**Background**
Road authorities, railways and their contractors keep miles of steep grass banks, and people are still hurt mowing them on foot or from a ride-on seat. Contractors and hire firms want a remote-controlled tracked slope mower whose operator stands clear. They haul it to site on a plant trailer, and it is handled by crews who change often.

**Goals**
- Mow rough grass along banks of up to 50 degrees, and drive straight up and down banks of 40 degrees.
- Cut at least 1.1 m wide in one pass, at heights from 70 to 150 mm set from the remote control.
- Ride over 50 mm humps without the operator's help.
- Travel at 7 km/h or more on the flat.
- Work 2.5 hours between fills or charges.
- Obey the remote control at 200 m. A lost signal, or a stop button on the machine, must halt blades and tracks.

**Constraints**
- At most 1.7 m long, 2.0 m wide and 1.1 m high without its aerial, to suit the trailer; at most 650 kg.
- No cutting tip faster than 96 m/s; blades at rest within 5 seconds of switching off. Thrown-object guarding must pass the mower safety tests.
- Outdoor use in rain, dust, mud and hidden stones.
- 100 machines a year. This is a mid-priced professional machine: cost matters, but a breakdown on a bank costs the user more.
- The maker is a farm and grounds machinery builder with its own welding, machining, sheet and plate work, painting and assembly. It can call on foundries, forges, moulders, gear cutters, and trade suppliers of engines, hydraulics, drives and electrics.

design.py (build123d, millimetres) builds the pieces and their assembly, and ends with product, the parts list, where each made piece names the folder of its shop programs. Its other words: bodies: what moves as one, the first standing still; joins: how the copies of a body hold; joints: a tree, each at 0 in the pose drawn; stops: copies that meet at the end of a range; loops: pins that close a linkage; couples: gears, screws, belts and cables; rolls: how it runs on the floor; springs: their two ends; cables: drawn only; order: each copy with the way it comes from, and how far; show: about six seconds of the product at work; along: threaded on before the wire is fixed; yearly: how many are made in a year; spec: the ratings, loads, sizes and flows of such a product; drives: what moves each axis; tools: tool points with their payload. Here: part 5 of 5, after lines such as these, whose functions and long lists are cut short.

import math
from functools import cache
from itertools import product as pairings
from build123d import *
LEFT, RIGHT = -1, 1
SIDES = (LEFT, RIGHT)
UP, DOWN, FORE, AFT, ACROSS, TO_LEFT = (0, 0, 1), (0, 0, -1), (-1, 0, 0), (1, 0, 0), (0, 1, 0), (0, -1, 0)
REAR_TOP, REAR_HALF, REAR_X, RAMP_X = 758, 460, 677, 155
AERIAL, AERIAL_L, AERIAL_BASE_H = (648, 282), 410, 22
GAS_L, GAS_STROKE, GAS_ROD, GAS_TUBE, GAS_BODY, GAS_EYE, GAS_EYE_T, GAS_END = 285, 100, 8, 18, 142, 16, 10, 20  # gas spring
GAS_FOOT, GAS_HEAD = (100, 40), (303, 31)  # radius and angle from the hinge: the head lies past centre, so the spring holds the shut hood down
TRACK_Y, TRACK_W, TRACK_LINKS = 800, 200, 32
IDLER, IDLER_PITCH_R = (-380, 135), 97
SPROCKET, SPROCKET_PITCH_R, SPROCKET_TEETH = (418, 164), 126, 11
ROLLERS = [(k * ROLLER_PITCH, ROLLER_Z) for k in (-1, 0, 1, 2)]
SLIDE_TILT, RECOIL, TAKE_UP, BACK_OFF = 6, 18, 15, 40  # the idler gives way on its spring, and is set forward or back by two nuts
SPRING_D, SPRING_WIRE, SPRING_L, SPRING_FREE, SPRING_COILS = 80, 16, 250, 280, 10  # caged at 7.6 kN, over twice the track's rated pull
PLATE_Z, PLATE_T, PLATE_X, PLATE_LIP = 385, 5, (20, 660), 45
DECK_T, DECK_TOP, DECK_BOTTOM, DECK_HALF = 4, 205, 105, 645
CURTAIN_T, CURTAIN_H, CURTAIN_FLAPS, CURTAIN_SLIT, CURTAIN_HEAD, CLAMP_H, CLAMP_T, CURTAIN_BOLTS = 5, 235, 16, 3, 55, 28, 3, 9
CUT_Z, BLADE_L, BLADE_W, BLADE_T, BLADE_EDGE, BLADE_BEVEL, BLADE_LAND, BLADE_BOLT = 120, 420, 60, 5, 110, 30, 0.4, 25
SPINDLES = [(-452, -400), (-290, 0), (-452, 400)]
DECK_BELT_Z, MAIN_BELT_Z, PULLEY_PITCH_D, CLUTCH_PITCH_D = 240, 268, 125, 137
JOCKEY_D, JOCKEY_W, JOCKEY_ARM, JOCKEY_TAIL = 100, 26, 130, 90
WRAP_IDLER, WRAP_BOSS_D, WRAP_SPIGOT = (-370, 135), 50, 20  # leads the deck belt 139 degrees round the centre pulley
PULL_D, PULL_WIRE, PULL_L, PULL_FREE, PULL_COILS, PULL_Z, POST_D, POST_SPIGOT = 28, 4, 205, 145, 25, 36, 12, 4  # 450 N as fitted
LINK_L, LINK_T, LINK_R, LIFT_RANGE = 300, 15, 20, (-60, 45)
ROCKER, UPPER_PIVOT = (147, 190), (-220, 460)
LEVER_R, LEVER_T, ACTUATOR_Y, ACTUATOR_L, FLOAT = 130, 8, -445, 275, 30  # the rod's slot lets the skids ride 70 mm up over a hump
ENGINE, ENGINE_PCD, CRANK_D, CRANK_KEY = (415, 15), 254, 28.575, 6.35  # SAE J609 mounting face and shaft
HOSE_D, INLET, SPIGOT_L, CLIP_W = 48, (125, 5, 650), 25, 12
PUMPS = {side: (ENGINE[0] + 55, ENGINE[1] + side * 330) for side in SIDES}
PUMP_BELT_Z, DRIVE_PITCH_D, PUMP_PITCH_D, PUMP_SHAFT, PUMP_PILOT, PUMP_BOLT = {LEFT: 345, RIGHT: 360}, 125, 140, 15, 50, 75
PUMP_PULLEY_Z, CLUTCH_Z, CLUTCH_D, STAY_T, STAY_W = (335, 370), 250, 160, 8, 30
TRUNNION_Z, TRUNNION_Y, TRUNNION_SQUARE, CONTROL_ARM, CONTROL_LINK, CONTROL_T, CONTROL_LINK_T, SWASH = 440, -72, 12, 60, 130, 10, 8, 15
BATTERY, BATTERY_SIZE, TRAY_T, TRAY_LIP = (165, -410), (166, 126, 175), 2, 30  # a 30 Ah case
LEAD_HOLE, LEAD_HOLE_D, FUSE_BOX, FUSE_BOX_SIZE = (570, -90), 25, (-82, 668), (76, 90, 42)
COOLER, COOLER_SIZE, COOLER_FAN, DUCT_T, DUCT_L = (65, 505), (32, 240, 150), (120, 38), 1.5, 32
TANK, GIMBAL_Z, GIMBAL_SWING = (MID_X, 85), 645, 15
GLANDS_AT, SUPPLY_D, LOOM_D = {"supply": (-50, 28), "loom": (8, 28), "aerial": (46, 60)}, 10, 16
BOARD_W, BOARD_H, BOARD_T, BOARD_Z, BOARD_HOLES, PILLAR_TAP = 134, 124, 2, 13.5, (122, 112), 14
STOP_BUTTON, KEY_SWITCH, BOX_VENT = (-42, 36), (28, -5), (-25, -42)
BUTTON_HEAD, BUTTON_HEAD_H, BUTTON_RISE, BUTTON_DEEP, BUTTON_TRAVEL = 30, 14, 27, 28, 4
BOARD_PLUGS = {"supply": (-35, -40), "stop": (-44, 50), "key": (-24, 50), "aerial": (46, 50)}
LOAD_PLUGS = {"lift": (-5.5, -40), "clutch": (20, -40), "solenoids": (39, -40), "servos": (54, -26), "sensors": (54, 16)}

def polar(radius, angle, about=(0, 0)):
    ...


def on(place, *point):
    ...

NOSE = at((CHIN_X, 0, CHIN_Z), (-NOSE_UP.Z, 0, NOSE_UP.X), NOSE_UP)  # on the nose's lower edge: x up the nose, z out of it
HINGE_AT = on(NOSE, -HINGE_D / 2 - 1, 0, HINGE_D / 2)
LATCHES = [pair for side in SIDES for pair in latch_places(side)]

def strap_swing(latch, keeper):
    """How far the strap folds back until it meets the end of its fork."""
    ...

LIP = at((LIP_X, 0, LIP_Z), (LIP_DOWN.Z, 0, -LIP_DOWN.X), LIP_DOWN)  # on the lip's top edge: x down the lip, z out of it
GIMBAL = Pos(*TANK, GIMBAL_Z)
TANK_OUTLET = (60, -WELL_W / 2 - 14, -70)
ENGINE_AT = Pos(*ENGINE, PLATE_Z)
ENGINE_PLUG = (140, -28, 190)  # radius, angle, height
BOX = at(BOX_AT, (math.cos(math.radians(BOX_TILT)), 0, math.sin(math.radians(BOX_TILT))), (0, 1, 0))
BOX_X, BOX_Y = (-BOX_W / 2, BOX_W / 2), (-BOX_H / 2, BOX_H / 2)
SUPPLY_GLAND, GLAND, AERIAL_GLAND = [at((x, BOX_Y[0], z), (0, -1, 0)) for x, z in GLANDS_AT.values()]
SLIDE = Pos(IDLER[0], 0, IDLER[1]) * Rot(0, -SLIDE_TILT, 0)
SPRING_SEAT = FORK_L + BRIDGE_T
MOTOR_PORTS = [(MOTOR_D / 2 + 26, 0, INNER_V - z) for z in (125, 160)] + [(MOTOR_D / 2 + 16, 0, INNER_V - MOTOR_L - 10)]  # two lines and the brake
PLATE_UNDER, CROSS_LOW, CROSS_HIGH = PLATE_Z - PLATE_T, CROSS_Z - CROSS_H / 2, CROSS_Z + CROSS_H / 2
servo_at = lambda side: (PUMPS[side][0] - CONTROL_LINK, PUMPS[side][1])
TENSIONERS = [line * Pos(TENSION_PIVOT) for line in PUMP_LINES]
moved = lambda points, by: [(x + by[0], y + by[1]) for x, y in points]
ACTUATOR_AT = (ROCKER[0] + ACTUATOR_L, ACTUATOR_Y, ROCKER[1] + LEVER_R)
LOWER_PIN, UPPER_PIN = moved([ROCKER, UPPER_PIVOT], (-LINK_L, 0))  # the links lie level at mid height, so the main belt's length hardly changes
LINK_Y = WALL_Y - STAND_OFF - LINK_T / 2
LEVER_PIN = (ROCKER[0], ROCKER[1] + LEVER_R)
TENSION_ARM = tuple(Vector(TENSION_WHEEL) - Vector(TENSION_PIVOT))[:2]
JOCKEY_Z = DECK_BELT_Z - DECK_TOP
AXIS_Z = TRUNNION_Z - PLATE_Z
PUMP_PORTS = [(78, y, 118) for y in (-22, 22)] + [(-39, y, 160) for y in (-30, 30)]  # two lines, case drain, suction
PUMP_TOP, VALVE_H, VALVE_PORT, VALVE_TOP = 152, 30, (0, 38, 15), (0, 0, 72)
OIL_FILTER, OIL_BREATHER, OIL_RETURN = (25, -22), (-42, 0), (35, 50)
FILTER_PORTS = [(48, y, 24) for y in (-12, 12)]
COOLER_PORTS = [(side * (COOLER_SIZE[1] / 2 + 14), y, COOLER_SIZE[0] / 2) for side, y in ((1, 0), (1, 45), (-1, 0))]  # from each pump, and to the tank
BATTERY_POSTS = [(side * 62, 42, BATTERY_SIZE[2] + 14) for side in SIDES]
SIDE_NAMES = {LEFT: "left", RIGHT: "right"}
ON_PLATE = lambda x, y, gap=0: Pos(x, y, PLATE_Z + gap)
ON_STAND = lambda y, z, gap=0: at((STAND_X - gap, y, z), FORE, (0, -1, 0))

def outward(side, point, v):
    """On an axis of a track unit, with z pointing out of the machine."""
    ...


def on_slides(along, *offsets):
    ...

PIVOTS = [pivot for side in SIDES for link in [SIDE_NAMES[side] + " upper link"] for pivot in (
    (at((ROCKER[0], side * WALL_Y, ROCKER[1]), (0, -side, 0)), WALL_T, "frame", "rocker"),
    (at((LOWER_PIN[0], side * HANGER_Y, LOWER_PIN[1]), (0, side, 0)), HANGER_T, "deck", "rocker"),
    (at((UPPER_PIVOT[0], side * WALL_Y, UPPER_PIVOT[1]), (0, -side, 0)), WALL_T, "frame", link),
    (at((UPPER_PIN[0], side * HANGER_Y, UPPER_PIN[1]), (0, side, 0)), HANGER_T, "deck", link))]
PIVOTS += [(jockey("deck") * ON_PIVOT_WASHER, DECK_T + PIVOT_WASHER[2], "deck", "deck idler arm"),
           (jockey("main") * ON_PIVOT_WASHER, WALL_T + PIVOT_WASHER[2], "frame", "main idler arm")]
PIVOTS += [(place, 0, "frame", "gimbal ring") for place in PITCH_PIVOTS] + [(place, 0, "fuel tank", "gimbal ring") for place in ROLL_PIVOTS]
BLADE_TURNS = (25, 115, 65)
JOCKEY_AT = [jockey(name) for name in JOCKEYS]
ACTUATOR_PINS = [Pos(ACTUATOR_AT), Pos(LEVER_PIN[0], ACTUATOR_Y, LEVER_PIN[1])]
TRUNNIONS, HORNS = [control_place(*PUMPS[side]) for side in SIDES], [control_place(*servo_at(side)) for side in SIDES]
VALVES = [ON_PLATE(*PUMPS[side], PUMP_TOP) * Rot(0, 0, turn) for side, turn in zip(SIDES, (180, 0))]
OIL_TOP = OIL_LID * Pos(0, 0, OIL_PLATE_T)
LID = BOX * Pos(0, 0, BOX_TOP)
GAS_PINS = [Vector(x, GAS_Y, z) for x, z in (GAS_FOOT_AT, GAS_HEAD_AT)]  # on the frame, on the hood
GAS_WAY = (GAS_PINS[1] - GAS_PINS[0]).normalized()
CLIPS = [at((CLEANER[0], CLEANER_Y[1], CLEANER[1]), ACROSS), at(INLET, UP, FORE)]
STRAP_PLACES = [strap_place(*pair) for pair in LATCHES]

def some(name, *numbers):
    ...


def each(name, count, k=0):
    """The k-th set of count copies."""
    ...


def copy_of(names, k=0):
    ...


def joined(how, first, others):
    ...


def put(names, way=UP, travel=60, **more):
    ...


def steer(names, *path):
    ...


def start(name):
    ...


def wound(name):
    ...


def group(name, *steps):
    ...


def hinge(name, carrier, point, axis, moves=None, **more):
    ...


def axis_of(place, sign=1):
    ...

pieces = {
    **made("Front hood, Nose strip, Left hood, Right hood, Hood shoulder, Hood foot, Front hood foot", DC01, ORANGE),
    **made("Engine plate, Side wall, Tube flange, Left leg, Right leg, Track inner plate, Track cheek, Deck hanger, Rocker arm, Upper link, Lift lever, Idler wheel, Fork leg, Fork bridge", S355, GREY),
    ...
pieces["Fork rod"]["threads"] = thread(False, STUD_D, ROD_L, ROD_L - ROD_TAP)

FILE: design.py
bodies = {
    "frame": [],
    "deck": [*copy_of("Deck top, Deck skirt, Curtain, Curtain strip, Belt guard, Deck belt, Arm washer, Long spring post"), *each("Curtain bolt", CURTAIN_BOLTS),
             *each("Curtain nut", CURTAIN_BOLTS), *each("Guard screw with thread lock", 3), *each("Guard nut", 3), *each("Housing bolt with thread lock", 12),
             *[name for k in (0, 1) for name in copy_of("Baffle, Deck hanger, Skid, Skid runner, Skid washer, Skid bolt, Skid nut, Skid screw, Small skid nut", k)],
             *each("Spindle doubler", 3), *each("Spindle housing", 3), *each("Spindle bearing outer ring", 6),
             *each("Corner flap", 2), *each("Flap bolt", 4), *each("Flap nut", 4), *each("Large washer", 12), *each("Wear plate", 2), *each("Wear plate bolt", 6),
             *each("Wear plate nut", 6), *each("Deck post", 4), *each("Post screw with thread lock", 6), "Idler boss-1",
             *copy_of("Belt idler hub, Belt idler bolt with thread lock", 2)],
    "fixed belt idler": ["Belt idler-3"],
    "rocker": [*each("Rocker arm", 2), *copy_of("Torque tube, Lift lever")],
    "actuator": copy_of("Lift actuator, Actuator bolt, Actuator nut"),
    "actuator rod": ["Lift actuator rod-1"],
    "lift pin": copy_of("Actuator bolt, Actuator nut", 1),
    "crankshaft": copy_of("Crankshaft, Crank pulley, Clutch pulley, Clutch washer, Clutch bolt with thread lock"),
    "stop button": ["Emergency stop head-1"],
    "gimbal ring": [*each("Gimbal tube", 2), *each("Gimbal lug", 4), *each("Gimbal stop pin", 4)],
    "fuel tank": [*copy_of("Fuel tank, Fuel cap, Cradle floor"), *each("Cradle end", 2), *each("Tank pad", 2), *each("Tank strap", 2),
                  *each("Strap screw with thread lock", 4), *each("Gimbal bolt with thread lock", 2, 1)],
    "front hood": [*copy_of("Front hood, Nose strip, Hood rib"), *each("Top trim", 2), *each("Front hood foot", 2), *each("Flank trim", 2), *each("Hinge leaf", 2),
                   *each("Hinge screw with thread lock", 6), *each("Hinge nut", 6), *each("Latch keeper", 4), *copy_of("Gas spring screw, Gas spring nut", 1),
                   *[name for k in (1, 3, 5, 7) for name in each("Latch screw with thread lock", 2, k) + each("Latch nut", 2, k)]],
    "gas spring rod": ["Gas spring rod-1"],
    "gas spring tube": ["Gas spring tube-1"],
    **{f"latch {k + 1}": copy_of("Latch strap", k) for k in range(4)},
}

swing = lambda lift: math.degrees(math.asin(lift / LINK_L))
stroke = lambda lift: ACTUATOR_L - math.dist(polar(LEVER_R, 90 - swing(lift), ROCKER), ACTUATOR_AT[::2])
in_side = lambda point, y=0: (point[0], y, point[1])
STROKE = [round(stroke(lift), 1) for lift in LIFT_RANGE]
joints = [
    hinge("crankshaft", "frame", (*ENGINE, PLATE_Z), DOWN),
    hinge("actuator", "frame", ACTUATOR_AT, ACROSS),
    {"name": "lift", "type": "slide", "on": "actuator", "moves": "actuator rod", "at": list(ACTUATOR_AT), "axis": list(AFT),
     "range": STROKE, "after": {"float.slide": 0}},
    {"name": "float", "type": "turn-slide", "on": "actuator rod", "moves": "lift pin", "at": list(in_side(LEVER_PIN, ACTUATOR_Y)), "axis": list(AFT), "about": list(ACROSS),
     "range": {"slide": [0, FLOAT]}, "after": {"lift": STROKE[0]}, "holds_by": "load"},
    hinge("rocker", "lift pin", in_side(LEVER_PIN, ACTUATOR_Y), ACROSS),
    hinge("deck", "rocker", in_side(LOWER_PIN), ACROSS),
    hinge("fixed belt idler", "deck", (*WRAP_IDLER, DECK_BELT_Z), UP),
    hinge("tank pitch", "frame", (*TANK, GIMBAL_Z), ACROSS, "gimbal ring", range=[-GIMBAL_SWING, GIMBAL_SWING], holds_by="load"),
    hinge("tank roll", "gimbal ring", (*TANK, GIMBAL_Z), AFT, "fuel tank", range=[-GIMBAL_SWING, GIMBAL_SWING], holds_by="load"),
    {"name": "stop button", "type": "slide", "on": "frame", "moves": "stop button", "at": list(on(LID, *STOP_BUTTON, BUTTON_RISE)), "axis": list(axis_of(BOX, -1)),
     "range": [0, BUTTON_TRAVEL],
     "holds_by": ["Emergency stop head-1", "Emergency stop button-1"]},
]
loops = [{"between": ["rocker", "frame"], "at": list(in_side(ROCKER)), "axis": list(ACROSS)}]
stops = [{"joint": joint, "at": side * GIMBAL_SWING, "between": pair} for side in SIDES
         for joint, pair in (("tank pitch", ["Gimbal stop pin-1", "Tank post-1"]), ("tank roll", ["Gimbal stop pin-3", "Cradle end-1"]))]
stops += [{"joint": "float.slide", "at": end, "between": ["Actuator bolt-2", "Lift actuator rod-1"]} for end in (0, FLOAT)]
drives = [{"joint": "crankshaft", "by": ["Engine-1", "Crankshaft-1"], "rated": 49, "peak": 55, "speed": 3600 * 6},
          {"joint": "lift", "by": ["Lift actuator-1", "Lift actuator rod-1"], "rated": 6000, "peak": 6000, "speed": 5, "brake": True}]
couples, springs = [], []

# The front hood opens until the gas spring reaches its own end stop, which is not drawn
HOOD_OPEN = round(math.degrees(math.acos((GAS_FOOT[0] ** 2 + GAS_HEAD[0] ** 2 - GAS_L ** 2) / (2 * GAS_FOOT[0] * GAS_HEAD[0]))) + GAS_FOOT[1] - GAS_HEAD[1], 1)
UNLATCHED = {f"latch {k + 1}": strap_swing(*pair) for k, pair in enumerate(LATCHES)}
joints += [hinge(name, "frame", on(place, 0, 0, 0), Plane(place).y_dir, range=[0, UNLATCHED[name]], holds_by=copy_of("Latch strap, Latch keeper", k))
           for k, (name, place) in enumerate(zip(UNLATCHED, STRAP_PLACES))]
joints += [hinge("front hood", "frame", HINGE_AT, TO_LEFT, range=[0, HOOD_OPEN], after=UNLATCHED, holds_by=copy_of("Gas spring tube, Gas spring rod")),
           hinge("gas spring rod", "frame", GAS_PINS[0], ACROSS),
           {"name": "gas spring", "type": "slide", "on": "gas spring rod", "moves": "gas spring tube", "at": list(GAS_PINS[0]), "axis": list(GAS_WAY)}]
loops.append({"between": ["gas spring tube", "front hood"], "at": list(GAS_PINS[1]), "axis": list(ACROSS)})
stops.append({"joint": "front hood", "at": 0, "between": copy_of("Front hood foot, Side wall")})

CHASSIS_WELDS = [("Engine plate-1", [*each("Side wall", 2), *copy_of("Rear wall, Stand, Clutch stay, Battery tray, Actuator lug, Plate rib"), *each("Weld nut", 8)]),
                 ("Stand-1", ["Knob bracket-1", "Weld nut-10", *each("Cooler duct", 2)]), ("Knob bracket-1", ["Weld nut-9"]), ("Actuator lug-1", copy_of("Plate rib, Rear wall")),
                 *[(wall, copy_of("Front cross tube, Middle cross tube, Rear cross tube, Rear wall, Plate rib")) for wall in each("Side wall", 2)],
                 ("Front cross tube-1", [*copy_of("Left leg, Right leg"), *each("Nose arm", 2)]), ("Nose plate-1", each("Nose arm", 2)), ("Nose arm-1", ["Gas spring lug-1"]),
                 ("Middle cross tube-1", each("Tank post", 2)), ("Rear cross tube-1", [*each("Tube flange", 2), "Idler bracket-1"]),
                 ("Idler bracket-1", ["Long spring post-2"])]
OTHER_WELDS = [("Deck top-1", [*copy_of("Deck skirt, Long spring post, Idler boss"), *each("Baffle", 2), *each("Deck hanger", 2), *each("Spindle doubler", 3)]),
               ("Torque tube-1", [*each("Rocker arm", 2), "Lift lever-1"]), ("Oil tank shell-1", copy_of("Oil tank floor, Oil tank lid")),
               ("Gimbal tube-1", ["Gimbal tube-2", *some("Gimbal lug", 2, 3, 4)]), ("Gimbal tube-2", some("Gimbal lug", 1, 3, 4)),
               ("Cradle floor-1", each("Cradle end", 2)), *[(sheet, each("Drip tray foot", 2)) for sheet in copy_of("Heat shield, Drip tray")],
               ("Front hood-1", [*copy_of("Nose strip, Hood rib"), *each("Front hood foot", 2)]),
               ("Left hood-1", copy_of("Hood shoulder, Hood foot")), ("Right hood-1", ["Hood foot-2"])]
# The open corners of hoods, shoulder, battery tray, drip tray, box base and lid are welded too, each piece to itself
joins = [join for first, others in CHASSIS_WELDS + OTHER_WELDS for join in joined("weld", first, others)]
joins += joined("clamp", "Front hood-1", each("Flank trim", 2) + each("Top trim", 2)) + joined("clamp", "Intake hose-1", copy_of("Air cleaner, Engine") + each("Hose clip", 2))
joins += [[arm, shaft, "clamp"] for arm, shaft in zip(each("Control arm", 4), each("Swashplate trunnion", 2) + each("Pump servo shaft", 2))]
joins.append(["Battery-1", "Terminal boot-1", "press"])
joins += joined("glue", "Cradle floor-1", each("Tank pad", 2))
for sheet, nuts in (("Nose strip-1", each("Hinge nut", 6)), ("Nose plate-1", each("Hinge nut", 6, 1)), ("Deck top-1", each("Guard nut", 3)),
                    ("Stand-1", each("Stand nut", 6)), ("Box arm-1", each("Arm nut", 4))):
    joins += joined("press", sheet, nuts)
for k, hood in enumerate(("Left hood-1", "Left hood-1", "Right hood-1", "Right hood-1")):
    joins += joined("press", hood, each("Latch nut", 2, 2 * k)) + joined("press", "Front hood-1", each("Latch nut", 2, 2 * k + 1))
joins += [[f"Gimbal lug-{k}", f"Gimbal stop pin-{k}", "press"] for k in range(1, 5)]

UP_SLIDE, DOWN_SLIDE = tuple(Plane(SLIDE).x_dir), tuple(-Plane(SLIDE).x_dir)
for k, side in enumerate(SIDES):
    name, y = SIDE_NAMES[side], side * TRACK_Y
    one = lambda names: copy_of(names, k)
    inner, outer = lambda j: each("Wheel bearing inner ring", 2, 5 * k + j), lambda j: each("Wheel bearing outer ring", 2, 5 * k + j)
    bodies[f"{name} sprocket"] = [*one("Track motor shaft, Sprocket hub, Sprocket, Hub washer"), f"Shaft nut-{k + 4}", *each("Sprocket bolt with thread lock", 6, k)]
    bodies[f"{name} fork"] = [*one("Fork bridge, Fork bush, Idler axle, Track spring, Idler washer, Idler bolt with thread lock"), *each("Fork leg", 2, k), *inner(4)]
    bodies[f"{name} idler"] = [*one("Idler hub, Idler wheel"), *outer(4)]
    bodies[f"{name} upper link"] = one("Upper link")
    bodies[f"{name} pump"] = one("Pump shaft, Pump pulley, Pulley washer, Pulley screw with thread lock")
    bodies[f"{name} swashplate"] = one("Swashplate trunnion, Control arm, Pinch screw with thread lock, Link screw with thread lock")
    bodies[f"{name} servo"] = [*one("Pump servo shaft"), *copy_of("Control arm, Pinch screw with thread lock, Link screw with thread lock", k + 2)]
    bodies[f"{name} control link"] = one("Control link")
    bodies[f"{name} pump tensioner"], bodies[f"{name} tensioner roller"] = one("Pump tensioner arm"), one("Pump tensioner roller")
    joints += [
        hinge(f"{name} sprocket", "frame", in_side(SPROCKET, y), (0, -1, 0)),
        {"name": f"{name} tensioner", "type": "slide", "on": "frame", "moves": f"{name} fork", "at": list(in_side(IDLER, y)), "axis": list(UP_SLIDE),
         "range": [0, RECOIL]},
        hinge(f"{name} idler", f"{name} fork", in_side(IDLER, y), (0, -1, 0)),
        hinge(f"{name} upper link", "frame", in_side(UPPER_PIVOT, side * LINK_Y), ACROSS),
        hinge(f"{name} pump", "frame", (*PUMPS[side], PLATE_Z), DOWN),
        hinge(f"{name} pump tensioner", "frame", on(TENSIONERS[k], 0, 0, PLATE_UNDER), UP, range=[-8, 8], holds_by=one("Pump tensioner arm, Pump tensioner")),
        hinge(f"{name} tensioner roller", f"{name} pump tensioner", on(TENSIONERS[k], *TENSION_ARM, PUMP_BELT_Z[side]), UP),
        hinge(f"{name} servo", "frame", on(HORNS[k], 0, 0, 0), ACROSS, range=[-SWASH, SWASH]),
        hinge(f"{name} control link", f"{name} servo", on(HORNS[k], CONTROL_ARM, 0, CONTROL_T), ACROSS),
        hinge(f"{name} swashplate", "frame", on(TRUNNIONS[k], 0, 0, 0), ACROSS)]
    for j, roller in enumerate(ROLLERS):
        bodies[f"{name} roller {j + 1}"] = [f"Track roller-{4 * k + j + 1}", *outer(j)]
        joints.append(hinge(f"{name} roller {j + 1}", "frame", in_side(roller, y), (0, -1, 0)))
        joins += joined("press", f"Track roller-{4 * k + j + 1}", outer(j))
        couples.append({"follows": f"{name} roller {j + 1}", "drive": f"{name} sprocket", "between": [f"Track roller-{4 * k + j + 1}", f"Sprocket-{k + 1}"],
                        "belt": f"Rubber track-{k + 1}"})
    loops += [{"between": [f"{name} upper link", "deck"], "at": list(in_side(UPPER_PIN, side * LINK_Y)), "axis": list(ACROSS)},
              {"between": [f"{name} control link", f"{name} swashplate"], "at": list(on(TRUNNIONS[k], CONTROL_ARM, 0, CONTROL_T)), "axis": list(ACROSS)}]
    stops += [{"joint": f"{name} tensioner", "at": 0, "between": one("Fork bush, Fork rod")},
              {"joint": f"{name} tensioner", "at": RECOIL, "between": one("Fork bush, Spring cup")}]
    couples += [{"follows": f"{name} idler", "drive": f"{name} sprocket", "between": one("Idler wheel, Sprocket"), "belt": f"Rubber track-{k + 1}"},
                {"follows": f"{name} pump", "drive": "crankshaft", "between": [f"Pump pulley-{k + 1}", "Crank pulley-1"], "belt": f"Pump belt-{k + 1}"},
                {"follows": f"{name} tensioner roller", "drive": "crankshaft", "between": [f"Pump tensioner roller-{k + 1}", "Crank pulley-1"], "belt": f"Pump belt-{k + 1}",
                 "crossed": True}]
    seat = on_slides(SPRING_SEAT, 0)[k]
    springs.append({"copy": f"Track spring-{k + 1}", "from": ["frame", list(on(seat, SPRING_L, 0, 0))], "to": [f"{name} fork", list(on(seat, 0, 0, 0))]})
    # The track motor has no power of its own: it turns on its pump's oil, as fast and whichever way the swashplate says
    drives += [{"joint": f"{name} sprocket", "by": one("Track motor, Track motor shaft"), "rated": 470, "peak": 650, "speed": 178 * 6, "brake": True},
               {"joint": f"{name} servo", "by": one("Pump servo, Pump servo shaft"), "rated": 15, "peak": 15, "speed": 30}]
    for first, others in (("Track inner plate", [*one("Track web, Track bulkhead"), *each("Leg boss", 4, k)]),
                          ("Track cheek", one("Track web, Track bulkhead, Cheek nut")),
                          ("Idler hub", one("Idler wheel")),
                          ("Fork bridge", [*one("Fork bush"), *each("Fork leg", 2, k)]), ("Skid", one("Skid runner")), ("Idler arm", one("Short spring post"))):
        joins += joined("weld", one(first)[0], others)
    joins += joined("weld", f"{name.title()} side plate-1", each("Side rib", 2, k)) + joined("press", f"Idler hub-{k + 1}", outer(4))
    joins += joined("press", f"Track inner plate-{k + 1}", each("Track dowel", 2, k))

SHAFTS, PULLEYS = ["Outer spindle-1", "Centre spindle-1", "Outer spindle-2"], ["Outer pulley-1", "Centre pulley-1", "Outer pulley-2"]
for k, name in enumerate(("left spindle", "centre spindle", "right spindle")):
    bodies[name] = [SHAFTS[k], PULLEYS[k], *copy_of("Bearing spacer, Pulley spacer, Spindle key, Spindle washer, Shaft nut, Grass cup, Mower blade", k),
                    *each("Blade bolt with thread lock", 2, k), *each("Spindle bearing inner ring", 2, k)]
    joints.append(hinge(name, "deck", (*SPINDLES[k], DECK_TOP), DOWN))
    joins += joined("press", f"Spindle housing-{k + 1}", each("Spindle bearing outer ring", 2, k))
# The blades follow the crankshaft only while the clutch has current; without it they are braked and the engine runs on
couples += [{"follows": "centre spindle", "drive": "crankshaft", "between": ["Centre pulley-1", "Clutch pulley-1"], "belt": "Main belt-1"},
            {"follows": "left spindle", "drive": "centre spindle", "between": ["Outer pulley-1", "Centre pulley-1"], "belt": "Deck belt-1"},
            {"follows": "right spindle", "drive": "centre spindle", "between": ["Outer pulley-2", "Centre pulley-1"], "belt": "Deck belt-1"},
            {"follows": "fixed belt idler", "drive": "centre spindle", "between": ["Belt idler-3", "Centre pulley-1"], "belt": "Deck belt-1", "crossed": True}]

for k, (name, carrier) in enumerate((("deck", "deck"), ("main", "frame"))):
    place = JOCKEY_AT[k]
    bodies[f"{name} idler arm"] = copy_of("Idler arm, Short spring post, Belt idler hub, Belt idler bolt with thread lock", k)
    bodies[f"{name} belt idler"] = copy_of("Belt idler", k)
    # Spring and belt hold the arm between them; it has no stop, and its range is what lift, a long belt and a short one ask of it
    joints += [hinge(f"{name} idler arm", carrier, on(place, 0, 0, 0), DOWN, range=[-10, 5], holds_by="load"),
               hinge(f"{name} belt idler", f"{name} idler arm", on(place, 0, JOCKEY_ARM, JOCKEY_Z), UP)]
    couples.append({"follows": f"{name} belt idler", "drive": "centre spindle", "between": [f"Belt idler-{k + 1}", "Centre pulley-1"], "belt": f"{name.title()} belt-1",
                    "crossed": True})
    springs.append({"copy": f"Belt spring-{k + 1}", "from": [f"{name} idler arm", list(on(place, JOCKEY_TAIL, POST_D / 2, PULL_Z))],
                    "to": [carrier, list(on(place, JOCKEY_TAIL, POST_D / 2 + PULL_L, PULL_Z))]})

BUSHED = [*some("Rocker arm", 1, 1), *some("Upper link", 1, 1), *some("Rocker arm", 2, 2), *some("Upper link", 2, 2), *each("Idler arm", 2), *each("Gimbal lug", 4)]
for k, (_, nutted, carrier, link) in enumerate(PIVOTS):
    bodies[link] += copy_of("Pivot bush", k)
    bodies[carrier] += copy_of("Pivot sleeve, Pivot washer" + ", Pivot bolt, Pivot nut" * bool(nutted), k)
    joins.append([BUSHED[k], f"Pivot bush-{k + 1}", "press"])


def bush_in(k):
    return put(f"Pivot bush-{k + 1}", axis_of(PIVOTS[k][0], -1), 20)


def pivot_in(k):
    """Sleeve, washer, bolt and nut of a pivot."""
    place, nutted = PIVOTS[k][:2]
    steps = [put(name, axis_of(place), travel) for name, travel in zip(copy_of("Pivot sleeve, Pivot washer", k), (20, 5))]
    if not nutted:
        return steps + [put(f"Gimbal bolt with thread lock-{k - 9}", axis_of(place), 37)]
    return steps + [put(f"Pivot bolt-{k + 1}", axis_of(place), 47), put(f"Pivot nut-{k + 1}", axis_of(place, -1), 20)]


def bearing_in(kind, k, way):
    return put(copy_of(f"{kind} bearing inner ring, {kind} bearing outer ring", k), way, 20)

def track_unit(k):
    side, name = SIDES[k], SIDE_NAMES[SIDES[k]]
    out, inward, one = (0, side, 0), (0, -side, 0), lambda names: copy_of(names, k)
    bearings = lambda j: [bearing_in("Wheel", 10 * k + 2 * j, inward), bearing_in("Wheel", 10 * k + 2 * j + 1, out)]
    return [
        *[group(f"{name} roller {j + 1}", start(f"Track roller-{4 * k + j + 1}"), bearings(j)[0], put(f"Roller spacer-{4 * k + j + 1}", out, 105),
                bearings(j)[1]) for j in range(4)],
        group(f"{name} idler", start(f"Idler hub-{k + 1}"), put(one("Idler wheel"), out, 70), *bearings(4)),
        group(f"{name} fork", start(f"Fork bridge-{k + 1}"), put(one("Fork bush"), UP_SLIDE, 20), put(each("Fork leg", 2, k), DOWN_SLIDE, 20)),
        group(f"{name} fork rod", start(f"Fork rod-{k + 1}"), put(one("Tension stud with thread lock"), UP_SLIDE, 35)),
        group(f"{name} spring pack", start(f"@{name} fork"), put(f"@{name} fork rod", DOWN_SLIDE, 570), put(one("Track spring"), UP_SLIDE, 395),
              put(one("Spring cup"), UP_SLIDE, 265), put(one("Cage nut with thread lock"), UP_SLIDE, 135), put(one("Tension nut"), UP_SLIDE, 75)),
        group(f"{name} cheek", start(f"Track cheek-{k + 1}"), put(one("Cheek nut"), inward, 5)),
        group(f"{name} track unit", start(f"Track inner plate-{k + 1}"), put(each("Leg boss", 4, k) + each("Track dowel", 2, k), inward, 20), put(one("Track bulkhead"), out, 20),
              put(one("Track web"), UP, 30), put(f"@{name} cheek", out, 20),
              put(f"@{name} spring pack", DOWN_SLIDE, 610), put(f"Tension nut-{k + 3}", UP_SLIDE, 40),
              put(f"@{name} idler", DOWN_SLIDE, 180),
              put([f"@{name} roller {j + 1}" for j in range(4)], DOWN, 100),
              put([*each("Roller axle", 4, k), *one("Idler axle")], inward, 140),
              put(each("Axle washer", 2, k) + one("Idler washer"), out, 10), put(each("Axle bolt with thread lock", 2, k) + one("Idler bolt with thread lock"), out, 30),
              put(one("Track motor, Track motor shaft"), inward, 110), put(each("Motor bolt with thread lock", 4, k), inward, 30), put(one("Sprocket hub"), out, 100),
              put(one("Hub washer"), out, 30), put(f"Shaft nut-{k + 4}", out, 30),
              put(one("Sprocket"), out, 90), put(each("Sprocket bolt with thread lock", 6, k), out, 40)),
        put(f"@{name} track unit", out, 260), put([*each("Leg bolt with thread lock", 4, k), *each("Flange bolt with thread lock", 4, k)], inward, 31),
        wound(f"Rubber track-{k + 1}"),  # with the idler backed off, and the sprocket taken off its hub and laid into the track
        group(f"{name} side plate", start(f"{name.title()} side plate-1"), put(each("Side rib", 2, k), out, 10)),
        put(each("Cover spacer", 3, k), out, 40), put(f"@{name} side plate", out), put(f"{name.title()} sprocket guard-1", out), put(each("Cover washer", 3, k), out, 20),
        put(each("Cover bolt with thread lock", 3, k), out)]


def spindle_unit(k):
    one = lambda names: copy_of(names, k)
    return group(f"spindle {k + 1}", start(f"Spindle housing-{k + 1}"), bearing_in("Spindle", 2 * k, DOWN), put(one("Bearing spacer"), UP, 65),
                 bearing_in("Spindle", 2 * k + 1, UP),
                 put(SHAFTS[k], DOWN, 160), put(one("Pulley spacer"), UP, 85))


def belt_idler(k):
    return group(f"belt idler {k + 1}", start(f"Idler arm-{k + 1}"), put(f"Short spring post-{k + 1}", UP, 10), bush_in(8 + k),
                 put(copy_of("Belt idler, Belt idler hub", k), UP, 10), put(f"Belt idler bolt with thread lock-{k + 1}", UP, 50))


def latch_nuts_in(k, under_keeper):
    return put(each("Latch nut", 2, 2 * k + under_keeper), axis_of(LATCHES[k][under_keeper], -1), 5)


def rear_hood_on(k):
    side, name = SIDES[k], SIDE_NAMES[SIDES[k]] + " hood"
    return [group(name, start(f"{name.capitalize()}-1"), latch_nuts_in(2 * k, 0), latch_nuts_in(2 * k + 1, 0),
                  put(f"Hood foot-{k + 1}", (0, -side, 0), 20), *[put("Hood shoulder-1", UP, 10)] * (side == LEFT), put(f"Handle-{k + 1}", UP, 10),
                  put(each("Handle bolt with thread lock", 2, k), DOWN, 20),
                  *[put(copy_of("Aerial base, Aerial"), UP, 15), put("Aerial nut-1", DOWN, 15)] * (side == RIGHT)),
            steer(f"@{name}", (0, 0, 10), (70, 0, 0), (0, side * 700, 0))]


BOX_OUT, FROM_UNDER = axis_of(BOX), ((-330, 0, 0), (0, 0, -300))
order = [
    start("Rear cross tube-1"), put("Side wall-1", TO_LEFT, 240), put("Middle cross tube-1", UP, 200), put("Side wall-2", ACROSS, 240),
    put("Front cross tube-1", DOWN, 80),
    put("Tube flange-1", TO_LEFT), put("Tube flange-2", ACROSS), put("Left leg-1", TO_LEFT), put("Right leg-1", ACROSS), put(each("Nose arm", 2), FORE),
    put("Nose plate-1", FORE), put(each("Hinge nut", 6, 1), AFT, 5), put(each("Tank post", 2)), put("Gas spring lug-1", ACROSS, 10),
    put("Idler bracket-1"), put("Long spring post-2"), put("Rear wall-1", AFT),
    group("engine plate", start("Engine plate-1"), put([*copy_of("Clutch stay, Plate rib"), *each("Weld nut", 8)], DOWN, 20), put("Actuator lug-1", DOWN, 20),
          put(copy_of("Stand, Battery tray")), put("Knob bracket-1", FORE, 20), put("Cooler duct-1", AFT, 10), put("Cooler duct-2", AFT, 35),
          put(some("Weld nut", 9, 10), DOWN, 5), put(each("Stand nut", 6), AFT, 5)),
    put("@engine plate", UP, 160),
    steer(copy_of("Lift actuator, Lift actuator rod"), (0, 0, -15), (-285, 0, 0), (0, 0, -300)), put("Actuator bolt-1", ACROSS, 50), put("Actuator nut-1", TO_LEFT, 19),
    put("Grommet-1", UP, 10),
    *track_unit(0), *track_unit(1),

    put(["Oil cooler-1", "Fuse box-1"], FORE), put(each("Stand screw with thread lock", 6), FORE, 20),
    group("control box", start("Box arm-1"), put(each("Arm nut", 4), FORE, 5), put(each("Bonded seal", 4), BOX_OUT, 5), put("Box base-1", BOX_OUT),
          put(copy_of("Supply gland, Cable gland, Aerial gland"), axis_of(BOX * GLAND), 20),
          steer(copy_of("Supply gland nut, Gland nut, Aerial gland nut"), Vector(axis_of(BOX * GLAND)) * -12, Vector(BOX_OUT) * 90),
          put(each("Board spacer", 4), BOX_OUT, 90),
          put("Controller board-1", BOX_OUT, 90), put(each("Box pillar", 4), BOX_OUT, 70), put(each("Bonded seal", 4, 1), axis_of(BOX, -1), 5),
          put(each("Box screw with thread lock", 4), axis_of(BOX, -1), 35),
          put("Box seal-1", BOX_OUT, 90),
          group("box lid", start("Box lid-1"), put(copy_of("Emergency stop button, Emergency stop head"), BOX_OUT, 45), put(copy_of("Key switch, Box vent"), BOX_OUT, 35),
                put(copy_of("Emergency stop nut, Switch nut, Vent nut"), axis_of(BOX, -1), 70),
                put("Emergency stop contacts-1", axis_of(BOX, -1), 70)),
          put("@box lid", BOX_OUT, 80), put(each("Bonded seal", 4, 2), BOX_OUT, 5), put(each("Lid screw with thread lock", 4), BOX_OUT, 20)),
    put(copy_of("Engine, Crankshaft, Fan guard"), UP, 520), put(each("Engine bolt with thread lock", 4), DOWN, 260),
    belt_idler(1),
    *[steer(name, (0, 0, rise), *FROM_UNDER)
      for name, rise in (("Arm washer-2", 10), ("@belt idler 2", 10), ("Pivot sleeve-10", 20), ("Pivot washer-10", 5), ("Pivot bolt-10", 47))],
    put("Pivot nut-10", DOWN),
    *[put(copy_of("Pump, Pump shaft, Swashplate trunnion", k), UP, 80) for k in (0, 1)], put(each("Pump bolt with thread lock", 4), DOWN, 25),
    *[put(copy_of("Pump servo, Pump servo shaft", k)) for k in (0, 1)], put(each("Servo screw with thread lock", 4), DOWN, 20),
    put(each("Brake valve", 2)), put(each("Valve screw with thread lock", 4), UP, 45),
    *[put(copy_of("Pump tensioner, Pump tensioner arm, Pump tensioner roller", k), DOWN, 260) for k in (0, 1)], put(each("Tensioner bolt with thread lock", 2), UP, 25),
    *[step for k in (0, 1) for step in (put(each("Control arm", 2, k), TO_LEFT, 12), put(each("Pinch screw with thread lock", 2, k), FORE, 25))],
    put(each("Control link", 2), TO_LEFT, 10), put(each("Link screw with thread lock", 4), TO_LEFT, 24),
    put(["Crank pulley-1", *each("Pump pulley", 2)], DOWN, 260), put(each("Pulley washer", 2), DOWN, 10), put(each("Pulley screw with thread lock", 2), DOWN, 25),
    wound("Pump belt-1"), wound("Pump belt-2"),
    put(copy_of("Clutch pulley, Clutch coil"), DOWN, 220), put("Clutch washer-1", DOWN, 10), put("Clutch bolt with thread lock-1", DOWN, 35),
    put("Silencer-1", FORE, 130), put(each("Silencer bolt with thread lock", 2), DOWN, 20),
    group("heat shield", start("Heat shield-1"), put(each("Drip tray foot", 2), UP, 10), put("Drip tray-1", UP, 10)), steer("@heat shield", (-170, 0, 0), (0, 0, 500)),
    put(each("Shield screw with thread lock", 4), UP, 14),
    group("oil tank", start("Oil tank floor-1"), put("Oil tank shell-1"), put("Oil tank lid-1"), put(copy_of("Oil filter, Oil breather, Return elbow"), UP, 180),
          put(each("Filter screw with thread lock", 2), UP, 20)),
    put("@oil tank", UP, 380), put([*each("Oil tank bolt with thread lock", 4), *each("Hood pin with thread lock", 4)], UP, 20),
    put("Battery-1", UP, 380), put(copy_of("Battery bar, Terminal boot")), put(each("Battery rod", 2), UP, 220), put(each("Battery nut", 2), UP, 20), put("Battery nut-3", DOWN, 300),
    steer("Battery nut-4", (0, 0, -14), (-60, 0, 0), (0, 0, -300)),
    group("air cleaner", start("Air cleaner-1"), put("Cleaner bracket-1", DOWN), put(each("Cleaner bolt with thread lock", 2), DOWN, 20)), put("@air cleaner"),
    put(each("Cleaner bolt with thread lock", 2, 1), UP, 17),
    *[put(f"Hose clip-{k + 1}", axis_of(tip), 25) for k, tip in enumerate(CLIPS)], wound("Intake hose-1"),  # bent and pushed through its clips onto the two spigots
    put("@control box", UP, 200), put(each("Arm bolt with thread lock", 4), AFT, 40),

    *[spindle_unit(k) for k in range(3)], belt_idler(0),
    *[group(f"skid {k + 1}", start(f"Skid-{k + 1}"), put(f"Skid runner-{k + 1}", DOWN, 20)) for k in (0, 1)],
    group("deck", start("Deck top-1"), put(each("Guard nut", 3), DOWN, 5), put(["Deck skirt-1", *each("Baffle", 2)], DOWN, 230),
          put([*each("Deck hanger", 2), *each("Spindle doubler", 3), *copy_of("Long spring post, Idler boss")], UP, 100),
          put(each("Wear plate", 2), DOWN, 130), put(each("Large washer", 6, 1), UP, 5), put(each("Wear plate bolt", 6), UP, 25), put(each("Wear plate nut", 6), DOWN, 15),
          put(each("Deck post", 4), UP, 10), put(each("Post screw with thread lock", 4), DOWN, 20),
          put([f"@spindle {k + 1}" for k in range(3)], DOWN, 200), put(each("Housing bolt with thread lock", 12), UP, 25),
          *[put(f"Spindle key-{k + 1}", (*polar(1, turn), 0), 10) for k, turn in enumerate(BLADE_TURNS)], put(PULLEYS, UP, 80), put(each("Spindle washer", 3), UP, 20),
          put(each("Shaft nut", 3), UP, 20),
          put(each("Grass cup", 3), DOWN), put(each("Mower blade", 3), DOWN), put(each("Blade bolt with thread lock", 6), DOWN, 25),
          put(copy_of("Belt idler, Belt idler hub", 2)), put("Belt idler bolt with thread lock-3", UP, 50),
          put("Arm washer-1", UP, 10), put("@belt idler 1"), *pivot_in(8), wound("Deck belt-1"), put("Belt spring-1"), put("Belt guard-1"),
          put(each("Guard screw with thread lock", 3) + each("Post screw with thread lock", 2, 2), UP, 20),
          put("Curtain-1", axis_of(LIP), 20), put("Curtain strip-1", axis_of(LIP), 20), put(each("Curtain bolt", CURTAIN_BOLTS), axis_of(LIP), 22),
          put(each("Curtain nut", CURTAIN_BOLTS), axis_of(LIP, -1), 12),
          *[put(names, (0, side, 0), 20) for k, side in enumerate(SIDES) for names in (f"@skid {k + 1}", copy_of("Skid washer", k), copy_of("Skid bolt, Skid screw", k))],
          *[step for k, side in enumerate(SIDES) for step in (put(f"Corner flap-{k + 1}", (0, -side, 0), 10), put(each("Flap bolt", 2, k), (0, side, 0), 25))],
          *[put(names, (0, -side, 0), 15) for k, side in enumerate(SIDES)
            for names in ([*each("Large washer", 2, k), f"Large washer-{k + 5}"], each("Flap nut", 2, k) + copy_of("Skid nut, Small skid nut", k))]),
    put("@deck", DOWN, 400),
    group("rocker", start("Torque tube-1"), put("Lift lever-1", TO_LEFT), put("Rocker arm-1", TO_LEFT, 20), put("Rocker arm-2", ACROSS, 20),
          *[bush_in(k) for k in (0, 1, 4, 5)]), put("@rocker", DOWN, 250),
    *[group(f"upper link {k + 1}", start(f"Upper link-{k + 1}"), bush_in(4 * k + 2), bush_in(4 * k + 3)) for k in (0, 1)],
    put(["@upper link 1", "@upper link 2"], UP, 100),
    *[step for k in range(8) for step in pivot_in(k)], put("Actuator bolt-2", ACROSS, 50), steer("Actuator nut-2", (0, -17, 0), (45, 0, 0), (0, 0, -300)),
    wound("Main belt-1"), put("Belt spring-2", TO_LEFT, 60),

    group("gimbal ring", start("Gimbal tube-1"), put("Gimbal tube-2", TO_LEFT, 20), put(each("Gimbal lug", 4), DOWN, 20), *[bush_in(k) for k in range(10, 14)]),
    group("fuel tank", start("Cradle floor-1"), put([*each("Cradle end", 2), *each("Tank pad", 2)]),
          put(copy_of("Fuel tank, Fuel cap"), UP, 220),
          put(each("Tank strap", 2), UP, 300), put(each("Strap screw with thread lock", 4), UP, 20),
          put("@gimbal ring", UP, 260), *pivot_in(12), *pivot_in(13), put("Gimbal stop pin-3", FORE, 30), put("Gimbal stop pin-4", AFT, 30)),
    put("@fuel tank", UP, 260), *pivot_in(10), *pivot_in(11), put("Gimbal stop pin-1", ACROSS, 30), put("Gimbal stop pin-2", TO_LEFT, 30),

    put(copy_of("Gas spring rod, Gas spring tube"), ACROSS, 20), put("Gas spring screw-1", ACROSS, 25), put("Gas spring nut-1", TO_LEFT, 10),
    group("front hood", start("Front hood-1"), *[latch_nuts_in(k, 1) for k in range(4)], put("Nose strip-1", axis_of(NOSE), 20),
          put(each("Hinge nut", 6), axis_of(NOSE, -1), 5), put("Hood rib-1", DOWN, 20),
          put(each("Front hood foot", 2), DOWN, 20), put(each("Flank trim", 2) + each("Top trim", 2), AFT, 20)), put("@front hood", UP, 520),
    *[steer(name, (0, y, 0), (250, 0, 55), (1100, 0, 0)) for name, y in (("Gas spring screw-2", 25), ("Gas spring nut-2", -10))],  # they go in with the hood open
    *[put(copy_of("Hinge leaf, Hinge pin leaf", k), FORE, 20) for k in (0, 1)], put(each("Hinge screw with thread lock", 6), axis_of(NOSE), 12),
    put(each("Hinge screw with thread lock", 6, 1), FORE, 12),
    *rear_hood_on(0), *rear_hood_on(1), put(each("Hood knob", 2), UP, 18),
    *[step for k, (latch, keeper) in enumerate(LATCHES) for step in (put(copy_of("Latch, Latch strap, Latch keeper", k), axis_of(keeper), 30),
                                                                     put(each("Latch screw with thread lock", 2, 2 * k), axis_of(latch), 25),
                                                                     put(each("Latch screw with thread lock", 2, 2 * k + 1), axis_of(keeper), 12))],
]


def run(d, finish, *corners, first="frame", last="frame", bend=3.2):
    """A hose or cable along straight runs between corners, bent at a radius of bend diameters; first carries its start and first bend, last its end."""
    points = [Vector(corner) for corner in corners]
    ways = [(b - a).normalized() for a, b in zip(points, points[1:])]
    stations = [(first, points[0], ways[0])]
    for corner, before, after in zip(points[1:], ways, ways[1:]):
        back = bend * d * math.tan(math.radians(before.get_angle(after)) / 2)
        body = first if len(stations) == 1 else "frame"
        stations += [(body, corner - before * back, before), (body, corner + after * back, after)]
    stations.append((last, points[-1], ways[-1]))
    return {"d": d, "finish": finish, "through": [[body, list(point), list(way)] for body, point, way in stations]}


def off(point, way, length):
    """A point, and the corner that lies so far out from it."""
    return [tuple(point), tuple(Vector(point) + Vector(way) * length)]


def into(point, way, length):
    return off(point, way, length)[::-1]


pump_port = lambda side, k: on(ON_PLATE(*PUMPS[side]), *PUMP_PORTS[k])
motor_port = lambda side, k: on(outward(side, SPROCKET, 0), *MOTOR_PORTS[k])
filter_port = lambda k: on(OIL_TOP * Pos(*OIL_FILTER), *FILTER_PORTS[k])
cooler_port = lambda k: on(ON_STAND(*COOLER), *COOLER_PORTS[k])
battery_post = lambda k: on(ON_PLATE(*BATTERY, TRAY_T), *BATTERY_POSTS[k])
fuse_front = lambda y, z: on(ON_STAND(*FUSE_BOX), -y, z, FUSE_BOX_SIZE[2])
fuse_foot = lambda y, out: on(ON_STAND(*FUSE_BOX), -y, -FUSE_BOX_SIZE[1] / 2, out)
fuse_side = lambda z, out: on(ON_STAND(*FUSE_BOX), -FUSE_BOX_SIZE[0] / 2, z, out)
on_engine = lambda radius, angle, z: (*polar(radius, angle, ENGINE), z)
servo_top = lambda side: on(ON_PLATE(*servo_at(side)), 0, -8, AXIS_Z + 92)
plug = lambda name: on(BOX, *BOARD_PLUGS[name], BOARD_Z + BOARD_T)
BOX_IN, HOSE, LEAD, LIVE = axis_of(BOX, -1), "black rubber", "black plastic", "red plastic"
# The loom's leads inside the box: diameter, place round the gland's axis, and the far and the high point of the loop to the plug
LOOM_LEADS = {"lift": (5.5, 180, (-16, 20, 80), 98), "clutch": (4, 108, (2, -10, 88), 102), "solenoids": (5.5, 36, (20, 16, 84), 100), "servos": (5.5, -36, (33, 26, 72), 92),
              "sensors": (3.5, -108, (12, 10, 44), 50)}


def from_box(d, gland, ahead, end):
    """Out of a gland, through the arm's slot and into the side of the fuse box."""
    inner, outer = on(BOX * gland, 0, 0, -7), on(BOX * gland, 0, 0, ahead)
    return run(d, LEAD, inner, outer, (end[0], outer[1], end[2]), end)


def to_plug(d, finish, gland, core, far, high, socket):
    """From a gland in a loop over the board, and down into a plug."""
    x, z = core[0] + GLANDS_AT[gland][0], core[1] + GLANDS_AT[gland][1]
    return run(d, finish, *[on(BOX, *corner) for corner in ((x, BOX_Y[0] + 7, z), (x, BOX_Y[0] + 17, z), far, (*socket, high), (*socket, BOARD_Z + BOARD_T))])


# Supply: the battery (12 V 30 Ah, charged by the engine's 15 A stator) feeds the starter, and the controller board through the fuse box's isolator and 30 A fuse,
# on 2 x 4 mm2. The minus side comes back from the fuse box through the engine block and the battery's earth strap.
# Key switch and stop button lie in series with the board's main relay, which feeds all outputs. The loom takes them to the fuse box, where each has its fuse:
#   lift actuator 8 A on two change-over relays: 1.5 mm2, 15 A;  blade clutch 4 A on a relay: 0.75 mm2, 7.5 A;  both pump servos 3 A, with a pulse line each: 0.75 mm2, 7.5 A;
#   both brake valves 1.2 A on a low-side MOSFET: 0.5 mm2, 5 A;  cooler fan 1.5 A: 0.5 mm2, 3 A;
#   engine: fuel solenoid with ignition relay 0.5 A, starter relay 0.3 A and choke 1.5 A, each on a low-side MOSFET, and the governor's speed pulse: 0.5 mm2, 5 A.
# Ahead of that relay, 3.3 V, 0.2 A from the board's regulator: controller, radio receiver, tilt sensor, the actuator's potentiometer and the oil pressure switch.
# With that relay open the ignition relay earths the magneto, the clutch brakes the blades, the servos spring to neutral and the track brakes close.
# Oil: each pump and its motor form a closed loop at 140 bar; the charge pumps draw through the filter, the cases drain through the cooler.
# The loops carry 51 l/min in DN 12 compact hose, whose least bend radius is 70
# Each brake is held off by its own pump's charge pressure, so it closes if that pump's belt fails.
cables = [
    *[run(20, HOSE, *off(pump_port(side, k), AFT, out), (x, motor_port(side, line)[1], z), *into(motor_port(side, line), AFT, 90), bend=4)
      for side in SIDES for k, line, out, x, z in (((side + 1) // 2, 1, 126, 572, 400), ((1 - side) // 2, 0, 150, 552, 500))],
    run(16, HOSE, filter_port(1), (pump_port(RIGHT, 3)[0] - 110, *filter_port(1)[1:]), *into(pump_port(RIGHT, 3), UP, 94)),
    run(16, HOSE, *off(filter_port(0), AFT, 60), (430, 240, 610), (578, 200, 600), (578, -200, 600), *into(pump_port(LEFT, 3), UP, 65)),
    run(13, HOSE, *off(pump_port(LEFT, 2), UP, 60), (545, -345, 605), (530, -113, 505), *into(cooler_port(0), TO_LEFT, 44)),
    run(13, HOSE, *off(pump_port(RIGHT, 2), UP, 52), (555, 265, 570), (555, -20, 550), (500, -113, 550), *into(cooler_port(1), TO_LEFT, 44)),
    run(13, HOSE, *off(cooler_port(2), ACROSS, 45), (505, 240, 505), (480, 285, 660), *into(on(OIL_TOP * Pos(*OIL_RETURN), 26, 0, 20), AFT, 160)),
    *[run(8, HOSE, *off(on(valve, *VALVE_PORT), (0, side, 0), 40), (535, motor_port(side, 2)[1], 440), *into(motor_port(side, 2), AFT, 47)) for side, valve in zip(SIDES, VALVES)],
    run(8, HOSE, *off(on(GIMBAL, *TANK_OUTLET), TO_LEFT, 70), (-20, -170, 520), (10, -60, 600), *into((INLET[0] - 32, INLET[1], INLET[2] - 50), FORE, 70), first="fuel tank"),

    from_box(SUPPLY_D, SUPPLY_GLAND, 32, fuse_side(4, 30)), from_box(LOOM_D, GLAND, 36, fuse_side(-28, 30)),
    run(8, LIVE, *off(battery_post(1), UP, 70), (520, -230, 690), *into(fuse_front(-26, 22), FORE, 35)),
    run(8, LEAD, *off(battery_post(0), UP, 50), (285, -330, 626), (285, -255, 430), (ENGINE[0], -215, 430), on_engine(131, -90, 430)),
    run(8, LIVE, *off(fuse_front(-26, -18), FORE, 36), (545, -135, 625), (ENGINE[0] + 97, ENGINE[1] - 150, 625)),
    run(8, LEAD, *off(fuse_front(-4, -28), FORE, 20), (556, -72, 622), on_engine(131, -34, 615)),
    run(8, LEAD, *off(fuse_foot(-4, 31), DOWN, 48), on(ENGINE_AT, *polar(*ENGINE_PLUG[:2]), ENGINE_PLUG[2])),
    run(5, LEAD, *off(fuse_foot(28, 34), DOWN, 34), *into(on(ON_STAND(*COOLER), 45, COOLER_FAN[0] / 2, COOLER_SIZE[0] + 10), UP, 24)),
    run(5, LEAD, *off((*AERIAL, REAR_TOP - 12), DOWN, 28), (588, AERIAL[1], 718), (618, 150, 718), (616, 92, 762),
        *into(on(BOX * AERIAL_GLAND, 0, 0, -7), axis_of(BOX * GLAND), 36)),
    run(6, LEAD, *off(fuse_foot(-13, 34), DOWN, 40), (LEAD_HOLE[0], LEAD_HOLE[1] + 5, 556), (LEAD_HOLE[0], LEAD_HOLE[1] + 5, 319), on_engine(CLUTCH_D / 2 - 4, -33, 319)),
    run(8, LEAD, *off(fuse_foot(-22, 20), DOWN, 42), (LEAD_HOLE[0], LEAD_HOLE[1] - 4, 566), (LEAD_HOLE[0], LEAD_HOLE[1] - 4, 290), (500, -400, 270),
        *into(on(ACTUATOR_PINS[0], -22, 0, -46), AFT, 70), last="actuator"),
    run(5, LEAD, *off(fuse_front(-30, -32), FORE, 30), (540, -230, 650), *into(on(VALVES[0], *VALVE_TOP), UP, 41)),
    run(6, LEAD, *off(fuse_front(-30, 2), FORE, 45), (520, -215, 670), *into(servo_top(LEFT), UP, 90)),
    run(5, LEAD, *off(fuse_foot(28, 14), DOWN, 18), (622, 215, 605), *into(on(VALVES[1], *VALVE_TOP), UP, 41)),
    run(6, LEAD, *off(fuse_foot(16, 24), DOWN, 22), (612, 215, 601), (450, 230, 665), *into(servo_top(RIGHT), UP, 60)),

    to_plug(4.5, LIVE, "supply", (-2.3, 0), (-54, 8, 76), 96, moved([BOARD_PLUGS["supply"]], (0, 2.75))[0]),
    to_plug(4.5, LEAD, "supply", (2.3, 0), (-46, 8, 84), 108, moved([BOARD_PLUGS["supply"]], (0, -2.75))[0]),
    *[to_plug(d, LEAD, "loom", polar(5.1, angle), far, high, LOAD_PLUGS[name]) for name, (d, angle, far, high) in LOOM_LEADS.items()],
    run(3, LIVE, *off(on(LID, *STOP_BUTTON, -BUTTON_DEEP), BOX_IN, 25), *into(plug("stop"), BOX_OUT, 30)),
    run(3, LIVE, *off(on(LID, *KEY_SWITCH, -30), BOX_IN, 10), on(LID, *BOARD_PLUGS["key"], -40), plug("key")),
    run(5, LEAD, on(BOX * AERIAL_GLAND, 0, 0, -7), *into(plug("aerial"), BOX_OUT, GLANDS_AT["aerial"][1] - BOARD_Z - BOARD_T)),
    run(5, "white plastic", on(LID, KEY_SWITCH[0], KEY_SWITCH[1] - 10, 25), *off(on(LID, KEY_SWITCH[0], BOX_Y[0] - 2, 4), DOWN, 130)),  # the key's lanyard
]

product = {
    "name": "Remote-controlled tracked slope mower",
    "yearly": 100,
    "pieces": pieces,
    "bodies": bodies,
    "joins": joins,
    "joints": joints,
    "stops": stops,
    "loops": loops,
    "couples": couples,
    "springs": springs,
    "drives": drives,
    "cables": cables,
    "rolls": {"along": list(FORE), "wheels": [[f"{SIDE_NAMES[side]} sprocket", f"Sprocket-{k + 1}"] for k, side in enumerate(SIDES)]},
    "tools": [{"on": "Mower blade-2", "at": [*SPINDLES[1], CUT_Z], "payload_kg": 0}],
    "order": order,
    "show": [{"move": {"crankshaft": 900, "lift": -24, "float.slide": 0, "left servo": -SWASH, "right servo": -SWASH}, "seconds": 1.5},
             {"move": {"crankshaft": 3060, "roll": 900, "tank pitch": 10}, "seconds": 2.5, "steady": True},
             {"move": {"crankshaft": 3960, "lift": 5, "float.slide": 0, "left servo": SWASH, "right servo": SWASH, "tank pitch": 0, "tank roll": 10}, "seconds": 1.2},
             {"move": {"crankshaft": 4860, "roll": 500, "tank roll": 0}, "seconds": 1.3}],
    "spec": {"grams": 530000, "volts": 12, "use": "vehicle, outdoor", "rpm": 3600, "hot": {"Silencer-1": 400},
             "loads": [{"joint": f"{SIDE_NAMES[side]} sprocket", "newton_metres": 470} for side in SIDES] + [{"on": f"Handle-{k}", "newtons": 250, "way": list(UP)}
                     for k in (1, 2)]},
}
